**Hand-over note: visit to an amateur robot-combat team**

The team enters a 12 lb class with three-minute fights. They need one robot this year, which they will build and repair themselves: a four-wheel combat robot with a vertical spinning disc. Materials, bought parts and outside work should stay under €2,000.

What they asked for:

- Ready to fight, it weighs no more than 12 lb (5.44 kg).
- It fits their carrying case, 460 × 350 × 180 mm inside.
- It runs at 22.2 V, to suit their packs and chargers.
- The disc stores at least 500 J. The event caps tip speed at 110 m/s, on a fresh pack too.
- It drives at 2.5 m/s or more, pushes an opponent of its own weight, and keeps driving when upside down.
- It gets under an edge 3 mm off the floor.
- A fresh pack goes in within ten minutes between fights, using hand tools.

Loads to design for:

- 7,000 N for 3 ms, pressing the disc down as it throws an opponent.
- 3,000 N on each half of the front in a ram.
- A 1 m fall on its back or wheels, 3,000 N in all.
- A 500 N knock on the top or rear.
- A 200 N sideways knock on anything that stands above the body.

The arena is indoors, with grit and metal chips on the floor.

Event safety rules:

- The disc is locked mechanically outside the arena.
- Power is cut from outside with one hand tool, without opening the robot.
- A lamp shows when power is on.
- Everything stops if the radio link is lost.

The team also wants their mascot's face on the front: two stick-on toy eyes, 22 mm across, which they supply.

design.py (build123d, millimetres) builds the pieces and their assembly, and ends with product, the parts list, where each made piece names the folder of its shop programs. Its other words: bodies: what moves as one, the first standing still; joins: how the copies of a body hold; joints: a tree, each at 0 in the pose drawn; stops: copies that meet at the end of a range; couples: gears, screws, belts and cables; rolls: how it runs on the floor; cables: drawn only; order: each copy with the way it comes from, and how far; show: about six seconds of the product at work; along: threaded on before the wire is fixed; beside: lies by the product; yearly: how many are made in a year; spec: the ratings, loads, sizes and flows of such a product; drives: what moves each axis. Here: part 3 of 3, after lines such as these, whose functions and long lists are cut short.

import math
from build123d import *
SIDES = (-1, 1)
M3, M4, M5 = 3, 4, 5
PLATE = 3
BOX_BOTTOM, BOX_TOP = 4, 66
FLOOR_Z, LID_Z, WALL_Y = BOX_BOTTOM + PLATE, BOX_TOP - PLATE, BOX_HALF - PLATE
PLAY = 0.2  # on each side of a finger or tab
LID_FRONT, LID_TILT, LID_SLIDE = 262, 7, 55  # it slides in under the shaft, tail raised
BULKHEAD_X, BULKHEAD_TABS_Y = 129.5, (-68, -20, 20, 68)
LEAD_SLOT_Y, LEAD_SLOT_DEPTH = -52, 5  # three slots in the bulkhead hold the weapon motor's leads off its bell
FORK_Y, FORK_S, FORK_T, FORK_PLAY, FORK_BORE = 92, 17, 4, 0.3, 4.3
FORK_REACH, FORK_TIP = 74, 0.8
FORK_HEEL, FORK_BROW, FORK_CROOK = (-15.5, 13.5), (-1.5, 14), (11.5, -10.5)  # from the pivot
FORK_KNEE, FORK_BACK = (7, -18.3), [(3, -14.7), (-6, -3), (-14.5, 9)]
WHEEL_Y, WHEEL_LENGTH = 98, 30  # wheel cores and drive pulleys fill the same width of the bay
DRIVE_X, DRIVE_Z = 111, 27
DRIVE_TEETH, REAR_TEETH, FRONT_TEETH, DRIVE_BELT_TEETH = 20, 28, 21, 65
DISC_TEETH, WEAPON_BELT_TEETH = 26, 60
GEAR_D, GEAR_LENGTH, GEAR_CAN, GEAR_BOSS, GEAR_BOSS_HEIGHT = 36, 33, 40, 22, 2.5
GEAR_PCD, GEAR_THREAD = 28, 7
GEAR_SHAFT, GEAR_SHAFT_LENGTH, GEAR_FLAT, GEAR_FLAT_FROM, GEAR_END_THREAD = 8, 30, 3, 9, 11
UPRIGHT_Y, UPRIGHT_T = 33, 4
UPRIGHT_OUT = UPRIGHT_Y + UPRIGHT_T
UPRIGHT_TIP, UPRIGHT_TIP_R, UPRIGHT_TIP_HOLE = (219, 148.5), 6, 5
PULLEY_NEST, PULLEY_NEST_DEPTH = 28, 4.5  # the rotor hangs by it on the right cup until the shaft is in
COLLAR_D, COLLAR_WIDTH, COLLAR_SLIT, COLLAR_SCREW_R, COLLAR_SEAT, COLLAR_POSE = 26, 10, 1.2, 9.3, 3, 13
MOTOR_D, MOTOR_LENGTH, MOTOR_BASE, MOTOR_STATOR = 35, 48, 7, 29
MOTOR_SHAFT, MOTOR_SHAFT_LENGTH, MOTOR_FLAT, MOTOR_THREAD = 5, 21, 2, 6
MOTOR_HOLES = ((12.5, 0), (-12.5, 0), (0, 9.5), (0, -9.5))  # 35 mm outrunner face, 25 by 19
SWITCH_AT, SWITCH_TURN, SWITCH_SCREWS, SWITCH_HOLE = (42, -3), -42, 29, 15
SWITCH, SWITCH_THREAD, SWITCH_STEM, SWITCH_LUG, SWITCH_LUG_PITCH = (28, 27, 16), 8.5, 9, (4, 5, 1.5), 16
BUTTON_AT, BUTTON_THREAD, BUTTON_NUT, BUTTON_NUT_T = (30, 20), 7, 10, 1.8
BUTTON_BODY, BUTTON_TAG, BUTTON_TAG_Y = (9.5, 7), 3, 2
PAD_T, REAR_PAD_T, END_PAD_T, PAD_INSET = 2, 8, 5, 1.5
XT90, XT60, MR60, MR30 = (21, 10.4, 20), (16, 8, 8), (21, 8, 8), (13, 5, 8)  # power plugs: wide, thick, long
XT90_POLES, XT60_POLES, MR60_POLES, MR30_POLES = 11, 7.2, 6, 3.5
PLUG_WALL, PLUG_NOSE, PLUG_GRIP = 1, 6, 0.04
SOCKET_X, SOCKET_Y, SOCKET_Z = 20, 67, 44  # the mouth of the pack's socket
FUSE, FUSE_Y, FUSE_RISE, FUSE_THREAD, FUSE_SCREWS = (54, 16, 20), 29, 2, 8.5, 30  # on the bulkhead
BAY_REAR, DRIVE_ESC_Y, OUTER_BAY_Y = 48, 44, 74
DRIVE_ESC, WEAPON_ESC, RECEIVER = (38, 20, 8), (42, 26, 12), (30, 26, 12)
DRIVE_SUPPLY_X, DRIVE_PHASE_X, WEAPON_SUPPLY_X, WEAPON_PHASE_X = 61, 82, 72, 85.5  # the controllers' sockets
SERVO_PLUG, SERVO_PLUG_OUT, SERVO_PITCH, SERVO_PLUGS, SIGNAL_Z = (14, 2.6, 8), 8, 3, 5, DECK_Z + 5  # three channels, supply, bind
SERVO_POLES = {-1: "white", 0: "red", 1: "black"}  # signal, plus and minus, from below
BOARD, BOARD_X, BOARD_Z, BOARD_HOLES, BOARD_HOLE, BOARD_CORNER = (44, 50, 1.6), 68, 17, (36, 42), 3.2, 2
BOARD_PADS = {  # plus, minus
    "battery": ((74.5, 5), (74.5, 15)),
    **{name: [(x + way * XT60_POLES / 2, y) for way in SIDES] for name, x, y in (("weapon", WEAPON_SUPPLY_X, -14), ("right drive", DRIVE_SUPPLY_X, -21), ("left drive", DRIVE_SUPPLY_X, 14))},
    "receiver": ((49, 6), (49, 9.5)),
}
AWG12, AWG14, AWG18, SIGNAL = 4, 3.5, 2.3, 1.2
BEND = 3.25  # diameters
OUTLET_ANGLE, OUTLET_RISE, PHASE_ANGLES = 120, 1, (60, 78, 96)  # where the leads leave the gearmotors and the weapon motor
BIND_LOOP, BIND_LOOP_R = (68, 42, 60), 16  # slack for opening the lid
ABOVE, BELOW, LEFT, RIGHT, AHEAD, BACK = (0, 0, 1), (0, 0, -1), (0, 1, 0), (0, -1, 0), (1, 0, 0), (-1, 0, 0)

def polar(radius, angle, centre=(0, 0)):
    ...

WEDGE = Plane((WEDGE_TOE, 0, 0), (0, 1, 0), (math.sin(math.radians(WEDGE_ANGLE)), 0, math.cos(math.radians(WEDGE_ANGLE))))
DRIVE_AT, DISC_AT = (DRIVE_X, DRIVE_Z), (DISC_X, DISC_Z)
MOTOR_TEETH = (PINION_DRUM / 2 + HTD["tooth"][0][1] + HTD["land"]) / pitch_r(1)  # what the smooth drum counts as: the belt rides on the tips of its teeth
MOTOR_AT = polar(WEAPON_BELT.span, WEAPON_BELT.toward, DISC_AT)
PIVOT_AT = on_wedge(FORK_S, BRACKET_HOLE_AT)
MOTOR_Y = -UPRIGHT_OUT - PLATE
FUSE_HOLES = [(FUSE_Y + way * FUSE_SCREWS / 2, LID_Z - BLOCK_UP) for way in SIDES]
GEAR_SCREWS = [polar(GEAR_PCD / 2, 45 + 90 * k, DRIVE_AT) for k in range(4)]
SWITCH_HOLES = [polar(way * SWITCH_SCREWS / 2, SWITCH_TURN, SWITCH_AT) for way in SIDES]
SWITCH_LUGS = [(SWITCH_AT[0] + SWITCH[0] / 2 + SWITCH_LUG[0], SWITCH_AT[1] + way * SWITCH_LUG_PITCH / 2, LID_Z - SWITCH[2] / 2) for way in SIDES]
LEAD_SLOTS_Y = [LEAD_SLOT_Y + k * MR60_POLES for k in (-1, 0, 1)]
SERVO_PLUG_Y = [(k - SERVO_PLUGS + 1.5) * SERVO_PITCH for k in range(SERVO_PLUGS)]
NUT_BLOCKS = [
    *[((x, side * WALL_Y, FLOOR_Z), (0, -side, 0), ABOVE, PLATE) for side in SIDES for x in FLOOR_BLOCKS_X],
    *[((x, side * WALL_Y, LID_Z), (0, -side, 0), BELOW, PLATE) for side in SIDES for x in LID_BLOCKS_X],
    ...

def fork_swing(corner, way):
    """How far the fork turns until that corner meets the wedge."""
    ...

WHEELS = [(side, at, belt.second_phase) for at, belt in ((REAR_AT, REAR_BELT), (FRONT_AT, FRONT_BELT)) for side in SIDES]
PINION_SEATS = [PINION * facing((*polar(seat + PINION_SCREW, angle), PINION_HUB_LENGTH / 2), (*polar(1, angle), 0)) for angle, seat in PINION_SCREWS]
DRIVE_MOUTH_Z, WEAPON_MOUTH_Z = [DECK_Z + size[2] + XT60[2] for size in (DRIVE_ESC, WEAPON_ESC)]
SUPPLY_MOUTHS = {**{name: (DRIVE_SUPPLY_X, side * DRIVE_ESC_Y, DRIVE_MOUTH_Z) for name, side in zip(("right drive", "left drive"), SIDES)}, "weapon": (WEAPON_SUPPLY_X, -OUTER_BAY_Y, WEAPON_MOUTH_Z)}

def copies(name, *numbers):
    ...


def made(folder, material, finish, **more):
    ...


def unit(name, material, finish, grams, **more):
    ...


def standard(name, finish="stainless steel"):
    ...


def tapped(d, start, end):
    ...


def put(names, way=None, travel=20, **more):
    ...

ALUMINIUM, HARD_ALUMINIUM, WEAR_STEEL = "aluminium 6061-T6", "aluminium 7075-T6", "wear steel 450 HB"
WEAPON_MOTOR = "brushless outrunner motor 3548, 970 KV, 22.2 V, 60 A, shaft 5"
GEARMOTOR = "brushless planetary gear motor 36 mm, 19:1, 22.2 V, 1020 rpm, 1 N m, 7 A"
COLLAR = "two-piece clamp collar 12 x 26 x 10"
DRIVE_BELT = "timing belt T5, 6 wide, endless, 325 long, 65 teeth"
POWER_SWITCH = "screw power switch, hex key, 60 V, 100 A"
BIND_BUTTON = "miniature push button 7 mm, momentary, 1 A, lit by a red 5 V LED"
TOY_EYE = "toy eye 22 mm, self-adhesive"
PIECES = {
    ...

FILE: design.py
    "Front pad": made("front_pad", "foam", "dark grey foam"),
    "End pad": made("end_pad", "foam", "dark grey foam"),
    "Tray": made("tray", "PA12", "black plastic"),
    "Motor pulley": made("motor_pulley", ALUMINIUM, "aluminium"),

    **{name: standard("ISO7380 M4x10") for name in ("Wall screw", "Corner screw", "Lid screw", "Pulley screw", "Holder screw")},
    **{name: standard("ISO10642 M4x10") for name in ("Floor screw", "Tray screw")},
    **{name: standard("ISO7380 M4x12") for name in ("Standoff screw", "Wedge screw", "Bracket screw")},
    **{name: standard("ISO7380 M4x14") for name in ("Pivot screw", "Tension screw")},
    **{name: standard("TAPPING 2.9x9.5", "zinc steel") for name in ("Board screw", "Switch foot screw")},
    **{name: standard("ISO10511 M4", "zinc steel") for name in ("Bracket nut", "Pivot nut", "Tension nut")},
    **{name: standard("BEARING 696", "steel") for name in ("Wheel bearing inner", "Wheel bearing outer")},
    "Weapon bearing outer": unit("needle roller bearing RNA4901, 16 x 24 x 13, greased, 10 kN static", "bearing steel 100Cr6", "steel", 17),
    "Weapon bearing inner": unit("needle bearing inner ring IR 12 x 16 x 20, hardened and ground", "bearing steel 100Cr6", "steel", 13.5),
    "Thrust washer": unit("thrust washer 16 x 24 x 1.5, carbon-filled PTFE", "PTFE", "black plastic", 0.8),
    "Lock pin": unit("clevis pin 6 x 85, 2 mm cross hole, zinc-plated", "steel", "zinc steel", 20),
    "Lock clip": unit("R-clip 1.6 mm, for 6 to 8 mm pin, DIN11024, zinc-plated", "spring steel", "zinc steel", 1.3),
    "Tray insert": standard("INSERT M4x6", "brass"),
    "Gearbox screw": standard("ISO7380 M3x8"),
    "Axle screw": standard("ISO7380 M3x6"),
    "Block screw": standard("ISO7380 M4x12", "blackened steel"),
    "Rail screw": standard("ISO7380 M4x20"),
    "Tension washer": standard("ISO7089 M4"),
    "Brace screw": standard("ISO7380 M5x12"),
    "Plate screw": standard("ISO7380 M5x16"),
    "Plate washer": standard("ISO7089 M5"),
    "Pulley washer": unit("large or penny washer ISO7093 M4, 12 x 1, zinc steel", "mild steel", "zinc steel", 0.8),
    "Axle washer": unit("large or penny washer ISO7093 M3, 9 x 0.8, zinc steel", "mild steel", "zinc steel", 0.35),
    "Rotor screw": standard("ISO4762 M4x25", "blackened steel"),
    "Collar screw": standard("ISO4762 M3x10", "blackened steel"),
    "Switch cap screw": standard("ISO4762 M3x10"),
    "Switch button screw": standard("ISO7380 M3x10"),
    "Weapon motor screw": standard("ISO10642 M3x8", "blackened steel"),
    "Pulley set screw": standard("ISO4026 M3x4", "blackened steel"),
    "Hub set screw": standard("ISO4026 M4x5", "blackened steel"),
    "Rail end screw": standard("WOOD 3.5x25", "zinc steel"),
    "Key": unit("parallel key DIN6885 A 4 x 4 x 25, steel C45", "steel C45", "bright steel", 3),
    "Collar cap": unit(COLLAR, "steel", "blackened steel", 12),
    "Collar base": unit(COLLAR, "steel", "blackened steel", 14, threads=[tapped(M3, (-COLLAR_SLIT / 2, side * COLLAR_SCREW_R, COLLAR_WIDTH / 2), (-9, side * COLLAR_SCREW_R, COLLAR_WIDTH / 2)) for side in SIDES]),
    "Weapon motor base": unit(WEAPON_MOTOR, "aluminium 7075", "black anodised", 25, threads=[tapped(M3, (x, y, 0), (x, y, MOTOR_THREAD)) for x, y in MOTOR_HOLES]),
    "Weapon motor windings": unit(WEAPON_MOTOR, "copper on silicon steel", "copper", 80),
    "Weapon motor bell": unit(WEAPON_MOTOR, "aluminium and steel", "grey anodised", 65),
    "Weapon belt": unit("timing belt round-tooth 5 mm, 9 wide, endless, 300 long, 60 teeth", "rubber", "black rubber", 9, flexible=True),
    "Rear belt": unit(DRIVE_BELT, "rubber", "black rubber", 4.5, flexible=True),
    "Front belt": unit(DRIVE_BELT, "rubber", "black rubber", 4.5, flexible=True),
    "Gearbox": unit(GEARMOTOR, "steel and zinc", "steel", 152, threads=[tapped(M3, (x - DRIVE_X, z - DRIVE_Z, 0), (x - DRIVE_X, z - DRIVE_Z, -GEAR_THREAD)) for x, z in GEAR_SCREWS]),
    "Drive motor": unit(GEARMOTOR, "aluminium and steel", "black anodised", 125),
    "Gearbox shaft": unit(GEARMOTOR, "steel C45", "steel", 13, threads=[tapped(M4, (0, 0, GEAR_SHAFT_LENGTH), (0, 0, GEAR_SHAFT_LENGTH - GEAR_END_THREAD))]),
    "Battery": unit("lithium polymer battery pack 6S, 22.2 V, 1800 mAh, 75 C", "lithium polymer cells", "#27408b plastic", 285),
    "Pack leads": unit("silicone wire pair 12 AWG, sleeved", "silicone and copper", "black rubber", 0.8),
    "Battery socket": unit("XT90 socket, keyed, 90 A", "nylon", "yellow plastic", 7),
    "Battery plug": unit("XT90 plug, keyed, 90 A", "nylon", "yellow plastic", 8),
    "Supply plug": unit("XT60 plug, keyed, 60 A", "nylon", "yellow plastic", 3.5),
    "Drive motor plug": unit("MR30 plug, 3 poles, keyed, 30 A", "nylon", "yellow plastic", 1.3),
    "Weapon motor plug": unit("MR60 plug, 3 poles, keyed, 60 A", "nylon", "yellow plastic", 4),
    "Fuse holder": unit("fuse holder with cover and M4 inserts, with MIDI fuse 60 A, 32 V", "nylon and copper", "black plastic", 26, threads=[
        tapped(M4, (way * FUSE_SCREWS / 2, 0, 0), (way * FUSE_SCREWS / 2, 0, FUSE_THREAD)) for way in SIDES]),
    "Battery strap": unit("hook-and-loop battery strap 16 x 250", "webbing", "black fabric", 3.5, flexible=True),
    "Short tie": unit("cable tie 3.6 x 140, nylon, 180 N", "pa66", "black plastic", 0.5, flexible=True),
    "Long tie": unit("cable tie 3.6 x 140, nylon, 180 N", "pa66", "black plastic", 0.6, flexible=True),
    "Drive controller": unit("brushless speed controller 35 A, 6S, reversing, with current limit, low-voltage cut-off, XT60 and MR30 sockets", "circuit board in a sleeve", "blue plastic", 19),
    "Weapon controller": unit("brushless speed controller 80 A, 6S, with current limit, low-voltage cut-off, XT60 and MR60 sockets", "circuit board in a sleeve", "red plastic", 40),
    "Receiver": unit("radio receiver 2.4 GHz, 4 channels, 5 V, with failsafe and built-in aerial", "circuit board in a case", "black plastic", 9),
    "Servo plug": unit("servo plug, 3 poles at 2.54 mm, keyed, 3 A", "nylon", "black plastic", 0.4),
    "Power switch": unit(POWER_SWITCH, "nylon and copper", "#b8b09a plastic", 20, threads=[
        tapped(M4, (0, 0, -PLATE), (0, 0, -PLATE - SWITCH_STEM)), *[tapped(M3, (x - SWITCH_AT[0], y - SWITCH_AT[1], 0), (x - SWITCH_AT[0], y - SWITCH_AT[1], -SWITCH_THREAD)) for x, y in SWITCH_HOLES]]),
    "Power switch screw": unit(POWER_SWITCH, "steel", "steel", 2, threads=[{**tapped(M4, (0, 0, -PLATE), (0, 0, -SWITCH_STEM)), "male": True}]),
    "Bind button": unit(BIND_BUTTON, "brass and plastic", "nickel", 2.5, threads=[{"male": True, "d": BUTTON_THREAD, "pitch": 0.75, "from": [0, 0, BUTTON_NUT_T + 0.5], "to": [0, 0, -PLATE]}]),

    "Bind button nut": unit("panel nut M7 x 0.75", "brass", "nickel", 0.7, threads=[{"male": False, "d": BUTTON_THREAD, "pitch": 0.75, "from": [0, 0, 0], "to": [0, 0, BUTTON_NUT_T]}]),
    "Bind button cap": unit(BIND_BUTTON, "ABS", "#a81420 plastic", 0.1),
    "Eye back": unit(TOY_EYE, "PVC", "white plastic", 0.4),
    "Eye pupil": unit(TOY_EYE, "PVC", "black plastic", 0.1),
    "Eye dome": unit(TOY_EYE, "PVC", "clear", 0.2),
}

NAMES = {-1: "right", 1: "left"}
NUMBER = {-1: 1, 1: 2}
WHEEL_NAMES = [(f"{NAMES[side]} {end.lower()} wheel", f"{end} wheel core-{NUMBER[side]}", f"{end} tyre-{NUMBER[side]}") for end in ("Rear", "Front") for side in SIDES]

BODIES = {
    "frame": [],
    "rotor": ["Disc-1", "Disc hub-1", "Belt guard-1", "Weapon pulley-1", "Weapon shaft-1", "Key-1", *copies("Rotor screw", 1, 2, 3, 4), *copies("Weapon bearing inner", 1, 2),
              "Shaft spacer-1", *copies("Thrust washer", 1, 2), *copies("Collar base", 1, 2, 3), *copies("Collar cap", 1, 2, 3), *copies("Collar screw", *range(1, 7))],
    "weapon motor": ["Weapon motor bell-1", "Motor pulley-1", *copies("Pulley set screw", 1, 2)],
    **{f"{NAMES[side]} pulley": [f"{name}-{n}" for name in ("Gearbox shaft", "Drive hub", "Hub set screw", "Drive pulley", "Pulley washer", "Pulley screw")] for side, n in NUMBER.items()},
    **{name: [core, tyre, *copies("Wheel bearing outer", 2 * k + 1, 2 * k + 2)] for k, (name, core, tyre) in enumerate(WHEEL_NAMES)},
    **{f"{NAMES[side]} fork": [f"Fork-{n}"] for side, n in NUMBER.items()},
}

FORK_RANGE = [round(fork_swing(FORK_KNEE, -1), 1), round(fork_swing(FORK_HEEL, 1), 1)]


def hinge(name, moves, at, y, way=1, **more):
    return {"name": name, "type": "hinge", "on": "frame", "moves": moves, "at": [at[0], y, at[1]], "axis": [0, way, 0], **more}


JOINTS = [
    hinge("disc", "rotor", DISC_AT, 0, -1),
    hinge("weapon motor", "weapon motor", MOTOR_AT, MOTOR_Y, -1),
    *[hinge(name, name, at, side * (WHEEL_Y + WHEEL_LENGTH / 2)) for (name, _, _), (side, at, _) in zip(WHEEL_NAMES, WHEELS)],
    *[hinge(f"{NAMES[side]} pulley", f"{NAMES[side]} pulley", DRIVE_AT, side * WALL_Y) for side in SIDES],
    *[hinge(f"{NAMES[side]} fork", f"{NAMES[side]} fork", PIVOT_AT, side * FORK_Y, -1, range=FORK_RANGE, holds_by="load", lifted=True) for side in SIDES],
]

JOINS = [
    *[[f"Bearing cup-{n}", f"Upright-{n}", "press"] for n in (1, 2)],
    *[[f"Weapon bearing outer-{n}", f"Bearing cup-{n}", "press"] for n in (1, 2)],
    *[[f"Collar {half}-{n}", "Weapon shaft-1", "clamp"] for n in (1, 2, 3) for half in ("base", "cap")],
    *[[f"Wheel bearing outer-{2 * k + n}", core, "press"] for k, (_, core, _) in enumerate(WHEEL_NAMES) for n in (1, 2)],
    *[[tyre, core, "glue"] for _, core, tyre in WHEEL_NAMES],
    ["Eye back-1", "Right wedge-1", "glue"], ["Eye back-2", "Left wedge-1", "glue"],
    *[[insert, "Tray-1", "press"] for insert in copies("Tray insert", 1, 2, 3, 4)],  # set with heat
    *[[pad, "Tray-1", "glue"] for pad in ("Battery pad-1", "Front pad-1", *copies("End pad", 1, 2), *copies("Controller pad", 1, 2, 3, 4))],  # self-adhesive foam
    ["Rear pad-1", "Rear wall-1", "glue"],
    *[[module, f"Controller pad-{n}", "glue"] for n, module in enumerate(("Drive controller-1", "Weapon controller-1", "Drive controller-2", "Receiver-1"), 1)],
    ["Battery pad-2", "Battery-1", "glue"],
    *[[f"Battery strap-{n}", held, "tie"] for n in (1, 2) for held in ("Battery-1", "Tray-1")],
    *[[f"Short tie-{n}", f"Drive controller-{n}", "tie"] for n in (1, 2)],
    ["Long tie-1", "Weapon controller-1", "tie"], ["Long tie-2", "Receiver-1", "tie"],
    *[["Pack leads-1", end, "solder"] for end in ("Battery-1", "Battery socket-1")],  # the pack is sold with both
    ["Battery plug-1", "Battery socket-1", "press"],  # all plugs hold by their sprung contacts, and pull out by hand
    *[[plug, "Receiver-1", "press"] for plug in copies("Servo plug", *range(1, SERVO_PLUGS + 1))],
    *[[f"Supply plug-{n}", module, "press"] for n, module in enumerate((*copies("Drive controller", 1, 2), "Weapon controller-1"), 1)],
    *[[f"Drive motor plug-{n}", f"Drive controller-{n}", "press"] for n in (1, 2)],
    ["Weapon motor plug-1", "Weapon controller-1", "press"],
]

OFF_WEDGE, OFF_COLLAR = tuple(WEDGE.z_dir), Vector(polar(1, COLLAR_POSE)[0], 0, polar(1, COLLAR_POSE)[1])
BELT_SLACK = 12  # a wheel held so much nearer the drive pulley takes its belt over the flange


def block_steps(*numbers):
    """Nut blocks onto one wall, and their screws through it."""
    way = NUT_BLOCKS[numbers[0] - 1][1]
    return [put(copies("Nut block", *numbers), way), put(copies("Wall screw", *numbers), [-v for v in way])]


def bearing(n):
    return [f"Wheel bearing outer-{n}", f"Wheel bearing inner-{n}"]


def wheel_steps(k):
    """A wheel is built on its axle. It takes its belt while it is held nearer the drive pulley; the axle's spigot then enters the wall, and the belt is taut."""
    (name, core, tyre), (side, at, _) = WHEEL_NAMES[k], WHEELS[k]
    out, back, slack = (0, side, 0), (0, -side, 0), math.copysign(BELT_SLACK, DRIVE_X - at[0])
    return [{"group": name, "steps": [
        put(core), put(tyre, out if k < 2 else back, 30),
        put(bearing(2 * k + 1), back, 10), put(f"Bearing spacer-{k + 1}", out, 30), put(bearing(2 * k + 2), out, 10), put(f"Axle-{k + 1}", back, 70)]},
        put(f"@{name}", path=[[0, side * (PLATE + 1), 0], [slack, 0, 0], [0, side * 70, 0]]), put(f"Axle washer-{k + 1}", back), put(f"Axle screw-{k + 1}", back)]


def side_group(side):
    n, out, back = NUMBER[side], (0, side, 0), (0, -side, 0)
    pair = (2 * n - 1, 2 * n)
    return {"group": f"{NAMES[side]} side", "steps": [
        put(f"Side wall-{n}"), *block_steps(3 * n - 2, 3 * n - 1, 3 * n, 5 + 2 * n, 6 + 2 * n, 15 + n),
        put([f"Gearbox-{n}", f"Drive motor-{n}", f"Gearbox shaft-{n}"], back, 40), put(copies("Gearbox screw", *range(4 * n - 3, 4 * n + 1)), out),
        put(f"Drive hub-{n}", out, 40), put(f"Hub set screw-{n}", AHEAD), put(f"Drive pulley-{n}", out, 40), put(f"Pulley washer-{n}", out), put(f"Pulley screw-{n}", out),
        put(f"Rear belt-{n}", in_place="wound"), *wheel_steps(n - 1), put(f"Front belt-{n}", in_place="wound"), *wheel_steps(n + 1),  # each belt is hung slack on the drive pulley
        put(copies("Rail standoff", *pair), out, 40), put(copies("Standoff screw", *pair), back),
        put(copies("Axle spacer", n, n + 2), out, 40), put(f"Side rail-{n}", out, 40), put(copies("Rail screw", *pair), out, 30)]}


def upright_group(side):
    n, out, back = NUMBER[side], (0, side, 0), (0, -side, 0)
    return {"group": f"{NAMES[side]} upright", "steps": [
        put(f"Upright-{n}"), put(f"Bearing cup-{n}", out), put(f"Weapon bearing outer-{n}", out), *block_steps(13 + n),
        put(f"Wedge block-{n}", out), put(copies("Block screw", 2 * n - 1, 2 * n), back)]}


def wedge_group(side):
    n, out, back, behind = NUMBER[side], (0, side, 0), (0, -side, 0), [-v for v in OFF_WEDGE]
    pair = (2 * n - 1, 2 * n)
    return {"group": f"{NAMES[side]} wedge", "steps": [
        put(f"{NAMES[side].title()} wedge-1"), put(copies("Fork bracket", *pair), OFF_WEDGE), put(copies("Bracket screw", *pair), OFF_WEDGE), put(copies("Bracket nut", *pair), behind),
        put(f"Fork-{n}", OFF_WEDGE, 30), put(f"Pivot screw-{n}", back), put(f"Pivot nut-{n}", out),
        put([f"Eye back-{n}", f"Eye pupil-{n}", f"Eye dome-{n}"], OFF_WEDGE)]}


def collar_group(n):
    """A collar is put together loosely, and drawn tight on the shaft."""
    return {"group": f"collar {n}", "steps": [put([f"Collar base-{n}", f"Collar cap-{n}"]), put(copies("Collar screw", 2 * n - 1, 2 * n), OFF_COLLAR)]}


ORDER = [
    put("Floor-1"),
    {"group": "rear wall", "steps": [put("Rear wall-1"), *block_steps(11, 12)]}, put("@rear wall", ABOVE),
    {"group": "bulkhead", "steps": [put("Bulkhead-1"), *block_steps(13), put("Fuse holder-1", BACK), put(copies("Holder screw", 1, 2), AHEAD)]}, put("@bulkhead", ABOVE),
    upright_group(-1), put("@right upright", ABOVE, 70), upright_group(1), put("@left upright", ABOVE, 70),
    put(copies("Floor screw", *range(7, 12)), BELOW),
    {"group": "weapon motor", "steps": [
        put("Motor plate-1"), put(["Weapon motor base-1", "Weapon motor windings-1", "Weapon motor bell-1"], RIGHT, 30), put(copies("Weapon motor screw", 1, 2, 3, 4), LEFT),
        put("Motor pulley-1", LEFT, 30), *[put(f"Pulley set screw-{n}", Plane(seat).z_dir) for n, seat in enumerate(PINION_SEATS, 1)]]},
    put("@weapon motor", ABOVE, 70), put("Tension washer-1", RIGHT), put("Tension screw-1", RIGHT), put("Tension nut-1", LEFT),
    put(copies("Upright brace", 1, 2), ABOVE, 70), put(copies("Brace screw", 1, 2), LEFT), put(copies("Plate washer", 1, 2), RIGHT), put(copies("Plate screw", 1, 2), RIGHT),
    put("Weapon belt-1", in_place="wound"),  # endless: hung slack on the motor's pulley and the right cup, and tensioned by the motor plate at the end
    {"group": "rotor", "steps": [
        put("Disc hub-1"), put("Disc-1", LEFT, 30), put("Belt guard-1", RIGHT, 30), put("Weapon pulley-1", RIGHT, 30), put(copies("Rotor screw", 1, 2, 3, 4), LEFT, 40)]},
    put("@rotor", path=[[0, PULLEY_NEST_DEPTH + 0.5, 0], [140, 0, 0]]),
    {"group": "weapon shaft", "steps": [
        put("Weapon shaft-1"), collar_group(1), put("@collar 1", RIGHT, 45), put("Weapon bearing inner-1", LEFT, 110), put("Thrust washer-1", LEFT, 110)]},
    put("@weapon shaft", RIGHT, 110), put("Key-1", LEFT, 90),  # the shaft is turned until the keyways meet, and the key slides in through the left bearing
    put("Shaft spacer-1", LEFT, 50), put("Weapon bearing inner-2", LEFT, 45), put("Thrust washer-2", LEFT), collar_group(2), put("@collar 2", LEFT, 45),
    put("Collar base-3", path=[list(OFF_COLLAR * -30), [0, 0, 80]]), put("Collar cap-3", OFF_COLLAR, 80), put(copies("Collar screw", 5, 6), OFF_COLLAR),
    {"group": "tray", "steps": [
        put("Tray-1"), put(copies("Tray insert", 1, 2, 3, 4), BELOW),
        put("Power board-1", path=[[0, 0, 2], [12, 0, 0], [0, 0, 60]]), put(copies("Board screw", 1, 2, 3, 4), ABOVE, 60),
        put(["Power switch-1", "Power switch screw-1"], ABOVE), put(copies("Switch foot screw", 1, 2), ABOVE, 30),
        put(["Battery pad-1", *copies("Controller pad", 1, 2, 3, 4)], ABOVE, 70), put("Front pad-1", path=[[-5, 0, 0], [0, 0, 60]]),
        *[put(f"End pad-{n}", path=[[0, 0, PAD_T], [0, -5 * side, 0], [0, 0, 60]]) for side, n in NUMBER.items()],
        put([*copies("Drive controller", 1, 2), "Weapon controller-1", "Receiver-1"], ABOVE, 70),
        put([*copies("Short tie", 1, 2), *copies("Long tie", 1, 2), *copies("Battery strap", 1, 2)], in_place="tied"),  # the straps stay open for the pack
        put(copies("Supply plug", 1, 2, 3), ABOVE, 40), put(copies("Servo plug", *range(1, SERVO_PLUGS + 1)), path=[[-SERVO_PLUG_OUT, 0, 0], [0, 0, 70]])]},
    put("@tray", ABOVE, 70), put(copies("Tray screw", 1, 2, 3, 4), BELOW), put("Rear pad-1", ABOVE, 70),
    side_group(-1), put("@right side", RIGHT, 90), side_group(1), put("@left side", LEFT, 90), put(copies("Floor screw", *range(1, 7)), BELOW), put(copies("Corner screw", 1, 2), BACK),
    wedge_group(-1), put("@right wedge", OFF_WEDGE, 40), wedge_group(1), put("@left wedge", OFF_WEDGE, 40),
    put([*copies("Wedge screw", 1, 2), *copies("Rail end screw", 1, 2, 3, 4)], OFF_WEDGE, 30),
    put([*copies("Drive motor plug", 1, 2), "Weapon motor plug-1"], ABOVE, 40),
    {"group": "pack", "steps": [put("Battery-1"), put("Pack leads-1", LEFT), put("Battery socket-1", LEFT), put("Battery pad-2", ABOVE)]},
    put("@pack", ABOVE, 70), put("Battery plug-1", path=[[2 * PLUG_NOSE, 0, 0], [0, 0, 40]]),
    {"group": "lid", "steps": [put("Lid-1"), put(["Bind button-1", "Bind button cap-1"], BELOW), put("Bind button nut-1", ABOVE)]},
    put("@lid", path=[[polar(-LID_SLIDE, -LID_TILT)[0], 0, polar(-LID_SLIDE, -LID_TILT)[1]], [0, 0, 30]], turn={"at": [LID_FRONT, 0, BOX_TOP], "axis": [0, 1, 0], "angle": LID_TILT}),
    put([*copies("Lid screw", 1, 2, 3, 4), "Switch cap screw-1", "Switch button screw-1"], ABOVE),
    put(["Lock pin-1", "Lock clip-1"], BACK),
]


def lead(d, colour, *stations):
    return {"d": d, "finish": f"{colour} rubber", "through": [["frame", [round(v, 2) for v in at], [round(v, 3) for v in Vector(way).normalized()]] for at, way in stations]}


def pad(name, pole):
    return *BOARD_PADS[name][pole], BOARD_Z + BOARD[2]


def supply(name, pole, colour):
    """From the board, in an arch, down into a controller's plug."""
    (x, pad_y, pad_z), (_, y, mouth), r = pad(name, pole), SUPPLY_MOUTHS[name], BEND * AWG14
    z, way = mouth + XT60[2], math.copysign(1, y)
    crown = (pad_y + way * r, y - way * r) if abs(y - pad_y) > 2 * r + 1 else ((pad_y + y) / 2,)
    return lead(AWG14, colour, ((x, pad_y, pad_z), ABOVE), ((x, pad_y, z), ABOVE), *[((x, at, z + r), (0, way, 0)) for at in crown], ((x, y, z), BELOW))


def battery_leads():
    """Plus: plug, fuse, switch, board. Minus: plug, board."""
    x, r, low = SOCKET_X + XT90[2], BEND * AWG12, SOCKET_Z - XT90_POLES / 2
    plus, minus, lug_in, lug_out = pad("battery", 0), pad("battery", 1), *SWITCH_LUGS
    fuse_out, fuse_in = [Vector(BULKHEAD_X - FUSE[2] / 2, FUSE_Y + way * FUSE[0] / 2, FUSE_HOLES[0][1] + FUSE_RISE) for way in SIDES]
    return [
        lead(AWG12, "red", ((x, SOCKET_Y, low + XT90_POLES), AHEAD), (fuse_in + (-r, r, 0), AHEAD), (fuse_in, RIGHT)),
        lead(AWG12, "red", (fuse_out, RIGHT), (fuse_out + (-r, -r, 0), BACK), (lug_in, BACK)),
        lead(AWG12, "red", (lug_out, AHEAD), ((*plus[:2], lug_out[2] - plus[0] + lug_out[0]), BELOW), (plus, BELOW)),
        lead(AWG12, "black", ((x, SOCKET_Y, low), AHEAD), ((minus[0] - r, SOCKET_Y, low), AHEAD), ((minus[0], SOCKET_Y - r, low), RIGHT),
             ((minus[0], minus[1] + r, low), RIGHT), ((*minus[:2], low - r), BELOW), (minus, BELOW))]


def drive_phase(y):
    """From its plug, in a slack arch, into the gearmotor's outlet."""
    (x, z), (out_x, out_z), r = polar(GEAR_D / 2 + OUTLET_RISE, OUTLET_ANGLE, DRIVE_AT), polar(1, OUTLET_ANGLE), BEND * AWG18 + 0.5
    straight = (DRIVE_PHASE_X + r + r * out_z - x) / out_x
    centre = z + straight * out_z + r * out_x
    return lead(AWG18, "black", ((DRIVE_PHASE_X, y, DRIVE_MOUTH_Z + MR30[2]), ABOVE), ((DRIVE_PHASE_X, y, centre), ABOVE), ((DRIVE_PHASE_X + r, y, centre + r), AHEAD),
                ((x + straight * out_x, y, z + straight * out_z), (-out_x, 0, -out_z)), ((x, y, z), (-out_x, 0, -out_z)))


def weapon_phase(slot_y, angle):
    """From its plug, over the right gearmotor, through its slot in the bulkhead, and down into the weapon motor's base."""
    y, top, r = slot_y - LEAD_SLOT_Y - OUTER_BAY_Y, LID_Z - LEAD_SLOT_DEPTH + (AWG14 + PLAY) / 2, BEND * AWG14
    (x, z), way = polar(MOTOR_D / 2, angle, MOTOR_AT), Vector(3, 2, 0).normalized()
    return lead(AWG14, "black", ((WEAPON_PHASE_X, y, WEAPON_MOUTH_Z + MR60[2]), ABOVE), ((WEAPON_PHASE_X, y, top - r), ABOVE), (Vector(WEAPON_PHASE_X, y, top) + way * r, way),
                ((BULKHEAD_X - 1, slot_y, top), AHEAD), ((BULKHEAD_X + PLATE + 1, slot_y, top), AHEAD), ((x, MOTOR_Y - MOTOR_BASE / 2, z), (2, 1, -6)))


def signal_lead(k, y):
    """A flat three-core lead from its plug, through the tray's webs, to a controller's rear end."""
    start, r = OUTER_BAY_Y + SERVO_PLUG_Y[k], 6 + 2 * k
    return lead(SIGNAL, "orange", ((BAY_REAR, start, SIGNAL_Z), BACK), ((BAY_REAR - r, start - r, SIGNAL_Z), RIGHT),
                ((BAY_REAR - r, y + r, SIGNAL_Z), RIGHT), ((BAY_REAR, y, SIGNAL_Z), AHEAD))


def into_plug(k, pole):
    """The last stations of a single core that comes down into one pole of a plug."""
    y, z, r = OUTER_BAY_Y + SERVO_PLUG_Y[k], SIGNAL_Z + 2 * SIGNAL * pole, (4 + 2 * (1 - pole)) * SIGNAL
    return ((BAY_REAR - r, y, z + r), BELOW), ((BAY_REAR, y, z), AHEAD)


def receiver_lead(pole, colour):
    """From the board, along the battery's wall, to the supply plug."""
    (x, y, z), (down, home), r = pad("receiver", pole), into_plug(3, pole), (4 + 2 * (1 - pole)) * SIGNAL
    turn = Vector(down[0])
    return lead(SIGNAL, colour, ((x, y, z), ABOVE), ((x, y, turn.Z), ABOVE), ((x, y + r, turn.Z + r), LEFT), (turn + (0, -r, r), LEFT), down, home)


def bind_lead(pole, colour):
    """From the button, in a slack loop under the lid, to the bind plug."""
    tag, r, loop = Vector(BUTTON_AT[0], BUTTON_AT[1] - pole * BUTTON_TAG_Y, LID_Z - BUTTON_BODY[1] - BUTTON_TAG), 4 * SIGNAL, BIND_LOOP_R
    down, home = into_plug(4, pole)
    centre = Vector(BIND_LOOP) - Vector(0, 1, 1) * pole * BUTTON_TAG_Y
    top = Vector(*down[0][:2], centre.Z)
    return lead(SIGNAL, colour, (tag, BELOW), (tag + (r, 0, -r), AHEAD), (centre + (-loop, -loop, 0), AHEAD), (centre + (0, -loop, 0), AHEAD), (centre + (loop, 0, 0), LEFT),
                (centre + (0, 2 * loop, 0), (-4, 1, 0)), (top + (r, 0, 0), BACK), (top + (0, 0, -r), BELOW), down, home)


# Rails
#   22.2 V: 6S pack, 135 A at most > XT90 plug > 60 A fuse and screw switch in the plus lead > power board (12 AWG); all three motors at their peak take 88 A.
#   The switch is the stop: it cuts every rail. Each controller's feed is 14 AWG, so that the one fuse guards it.
#   The pack has no protection board: the fuse takes a short, the controllers limit the current and stop at 3.2 V a cell, and it is balance-charged outside.
#   5 V, 0.5 A: converter on the power board > receiver > lamp in the lid's button. That lamp, and the one on the board, are lit while the switch is closed.
# Loads
#   Weapon motor, 30 A, 60 A peak: 80 A controller, fed by a 14 AWG pair and an XT60 plug; three 14 AWG phases and an MR60 plug; receiver channel 3.
#   Each drive motor, 7 A, 14 A peak: 35 A controller, fed by a 14 AWG pair and an XT60 plug; three 18 AWG phases and an MR30 plug; receiver channels 1 and 2.
#   Bind button: three cores and a plug to the receiver's bind socket, the lid's only lead; its contact lies between signal and minus, its lamp between plus and minus.
#   Without a radio signal the receiver stops all three motors.
#   There are no brakes, encoders or fans: the controllers sense the motors' back voltage, and brake by it.
CABLES = [
    *battery_leads(),
    *[supply(name, pole, colour) for name in SUPPLY_MOUTHS for pole, colour in enumerate(("red", "black"))],
    *[receiver_lead(pole, colour) for pole, colour in enumerate(("red", "black"))],
    *[weapon_phase(y, angle) for y, angle in zip(LEAD_SLOTS_Y, PHASE_ANGLES)],
    *[drive_phase(side * DRIVE_ESC_Y + k * MR30_POLES) for side in SIDES for k in (-1, 0, 1)],
    *[signal_lead(k, y) for k, y in enumerate((DRIVE_ESC_Y, -DRIVE_ESC_Y, RECEIVER[1] / 4 - OUTER_BAY_Y))],
    *[bind_lead(pole, colour) for pole, colour in SERVO_POLES.items()],
]

RAM_FORCE = 3000  # N on each wedge, running at 3 m/s into an opponent of its own mass
HIT_FORCE = 7000  # N down through the rotor for 3 ms, throwing that opponent; after 1 mm of tyre squash the uprights' feet pass it to the ground, with the wedges' lips still clear
LANDING = 1500  # N on each upright's tip, falling 1 m on its back
LID_KNOCK, TIP_KNOCK, FORK_KNOCK = 500, 200, 50  # N on the lid; across an upright's tip; across a fork's tip
WHEEL_RATIO, DISC_RATIO = REAR_TEETH / DRIVE_TEETH, DISC_TEETH / MOTOR_TEETH

product = {
    "name": "12 lb combat robot",
    "yearly": 1,
    "pieces": PIECES,
    "bodies": BODIES,
    "joins": JOINS,
    "joints": JOINTS,
    "stops": [{"joint": f"{NAMES[side]} fork", "at": end, "between": [f"Fork-{n}", f"{NAMES[side].title()} wedge-1"]} for side, n in NUMBER.items() for end in FORK_RANGE],
    "couples": [
        {"follows": "weapon motor", "drive": "disc", "between": ["Motor pulley-1", "Weapon pulley-1"], "belt": "Weapon belt-1"},
        *[{"follows": f"{NAMES[side]} pulley", "drive": f"{NAMES[side]} rear wheel", "between": [f"Drive pulley-{n}", f"Rear wheel core-{n}"], "belt": f"Rear belt-{n}"} for side, n in NUMBER.items()],
        *[{"follows": f"{NAMES[side]} front wheel", "drive": f"{NAMES[side]} pulley", "between": [f"Front wheel core-{n}", f"Drive pulley-{n}"], "belt": f"Front belt-{n}"} for side, n in NUMBER.items()],
    ],
    "drives": [
        {"joint": "disc", "by": ["Weapon motor base-1", "Weapon motor bell-1"], "rated": round(0.3 * DISC_RATIO, 2), "peak": round(0.55 * DISC_RATIO, 2), "speed": round(21500 * 6 / DISC_RATIO), "brake": False},
        *[{"joint": f"{NAMES[side]} rear wheel", "by": [f"Gearbox-{n}", f"Gearbox shaft-{n}"], "rated": 1 * WHEEL_RATIO, "peak": 2 * WHEEL_RATIO, "speed": round(1020 * 6 / WHEEL_RATIO), "brake": False} for side, n in NUMBER.items()],
    ],
    "rolls": {"along": [1, 0, 0], "wheels": [[name, tyre] for name, _, tyre in WHEEL_NAMES]},
    "cables": CABLES,
    "beside": ["Lock pin-1", "Lock clip-1"],
    "order": ORDER,
    "show": [
        {"move": {"disc": 360}, "seconds": 1.2},
        {"move": {"roll": 250, "disc": 1800}, "seconds": 1.8, "steady": True},
        {"move": {"right fork": FORK_RANGE[1], "left fork": FORK_RANGE[1], "disc": 2520}, "seconds": 0.8, "steady": True},
        {"move": {"right fork": 0, "left fork": 0, "disc": 3240}, "seconds": 0.8, "steady": True},
        {"move": {"roll": 0, "disc": 4320}, "seconds": 1.6},
    ],
    "spec": {"grams": 5400, "size": [411, 311, 155], "volts": 22.2,
             "loads": [{"on": f"{NAMES[side].title()} wedge-1", "newtons": RAM_FORCE, "way": BACK} for side in SIDES] + [
                 {"on": "Disc-1", "newtons": HIT_FORCE, "way": BELOW},
                 {"on": "Lid-1", "newtons": LID_KNOCK, "way": BELOW},
                 {"on": "Upright-2", "newtons": LANDING, "way": BELOW, "at": [UPRIGHT_TIP[0], UPRIGHT_Y + UPRIGHT_T / 2, UPRIGHT_TIP[1] + UPRIGHT_TIP_R]},
                 {"on": "Upright-1", "newtons": TIP_KNOCK, "way": LEFT, "at": [UPRIGHT_TIP[0], -UPRIGHT_OUT, UPRIGHT_TIP[1]]},
                 {"on": "Fork-1", "newtons": FORK_KNOCK, "way": LEFT, "at": [PIVOT_AT[0] + FORK_REACH, -FORK_Y, FORK_TIP]}]},
}
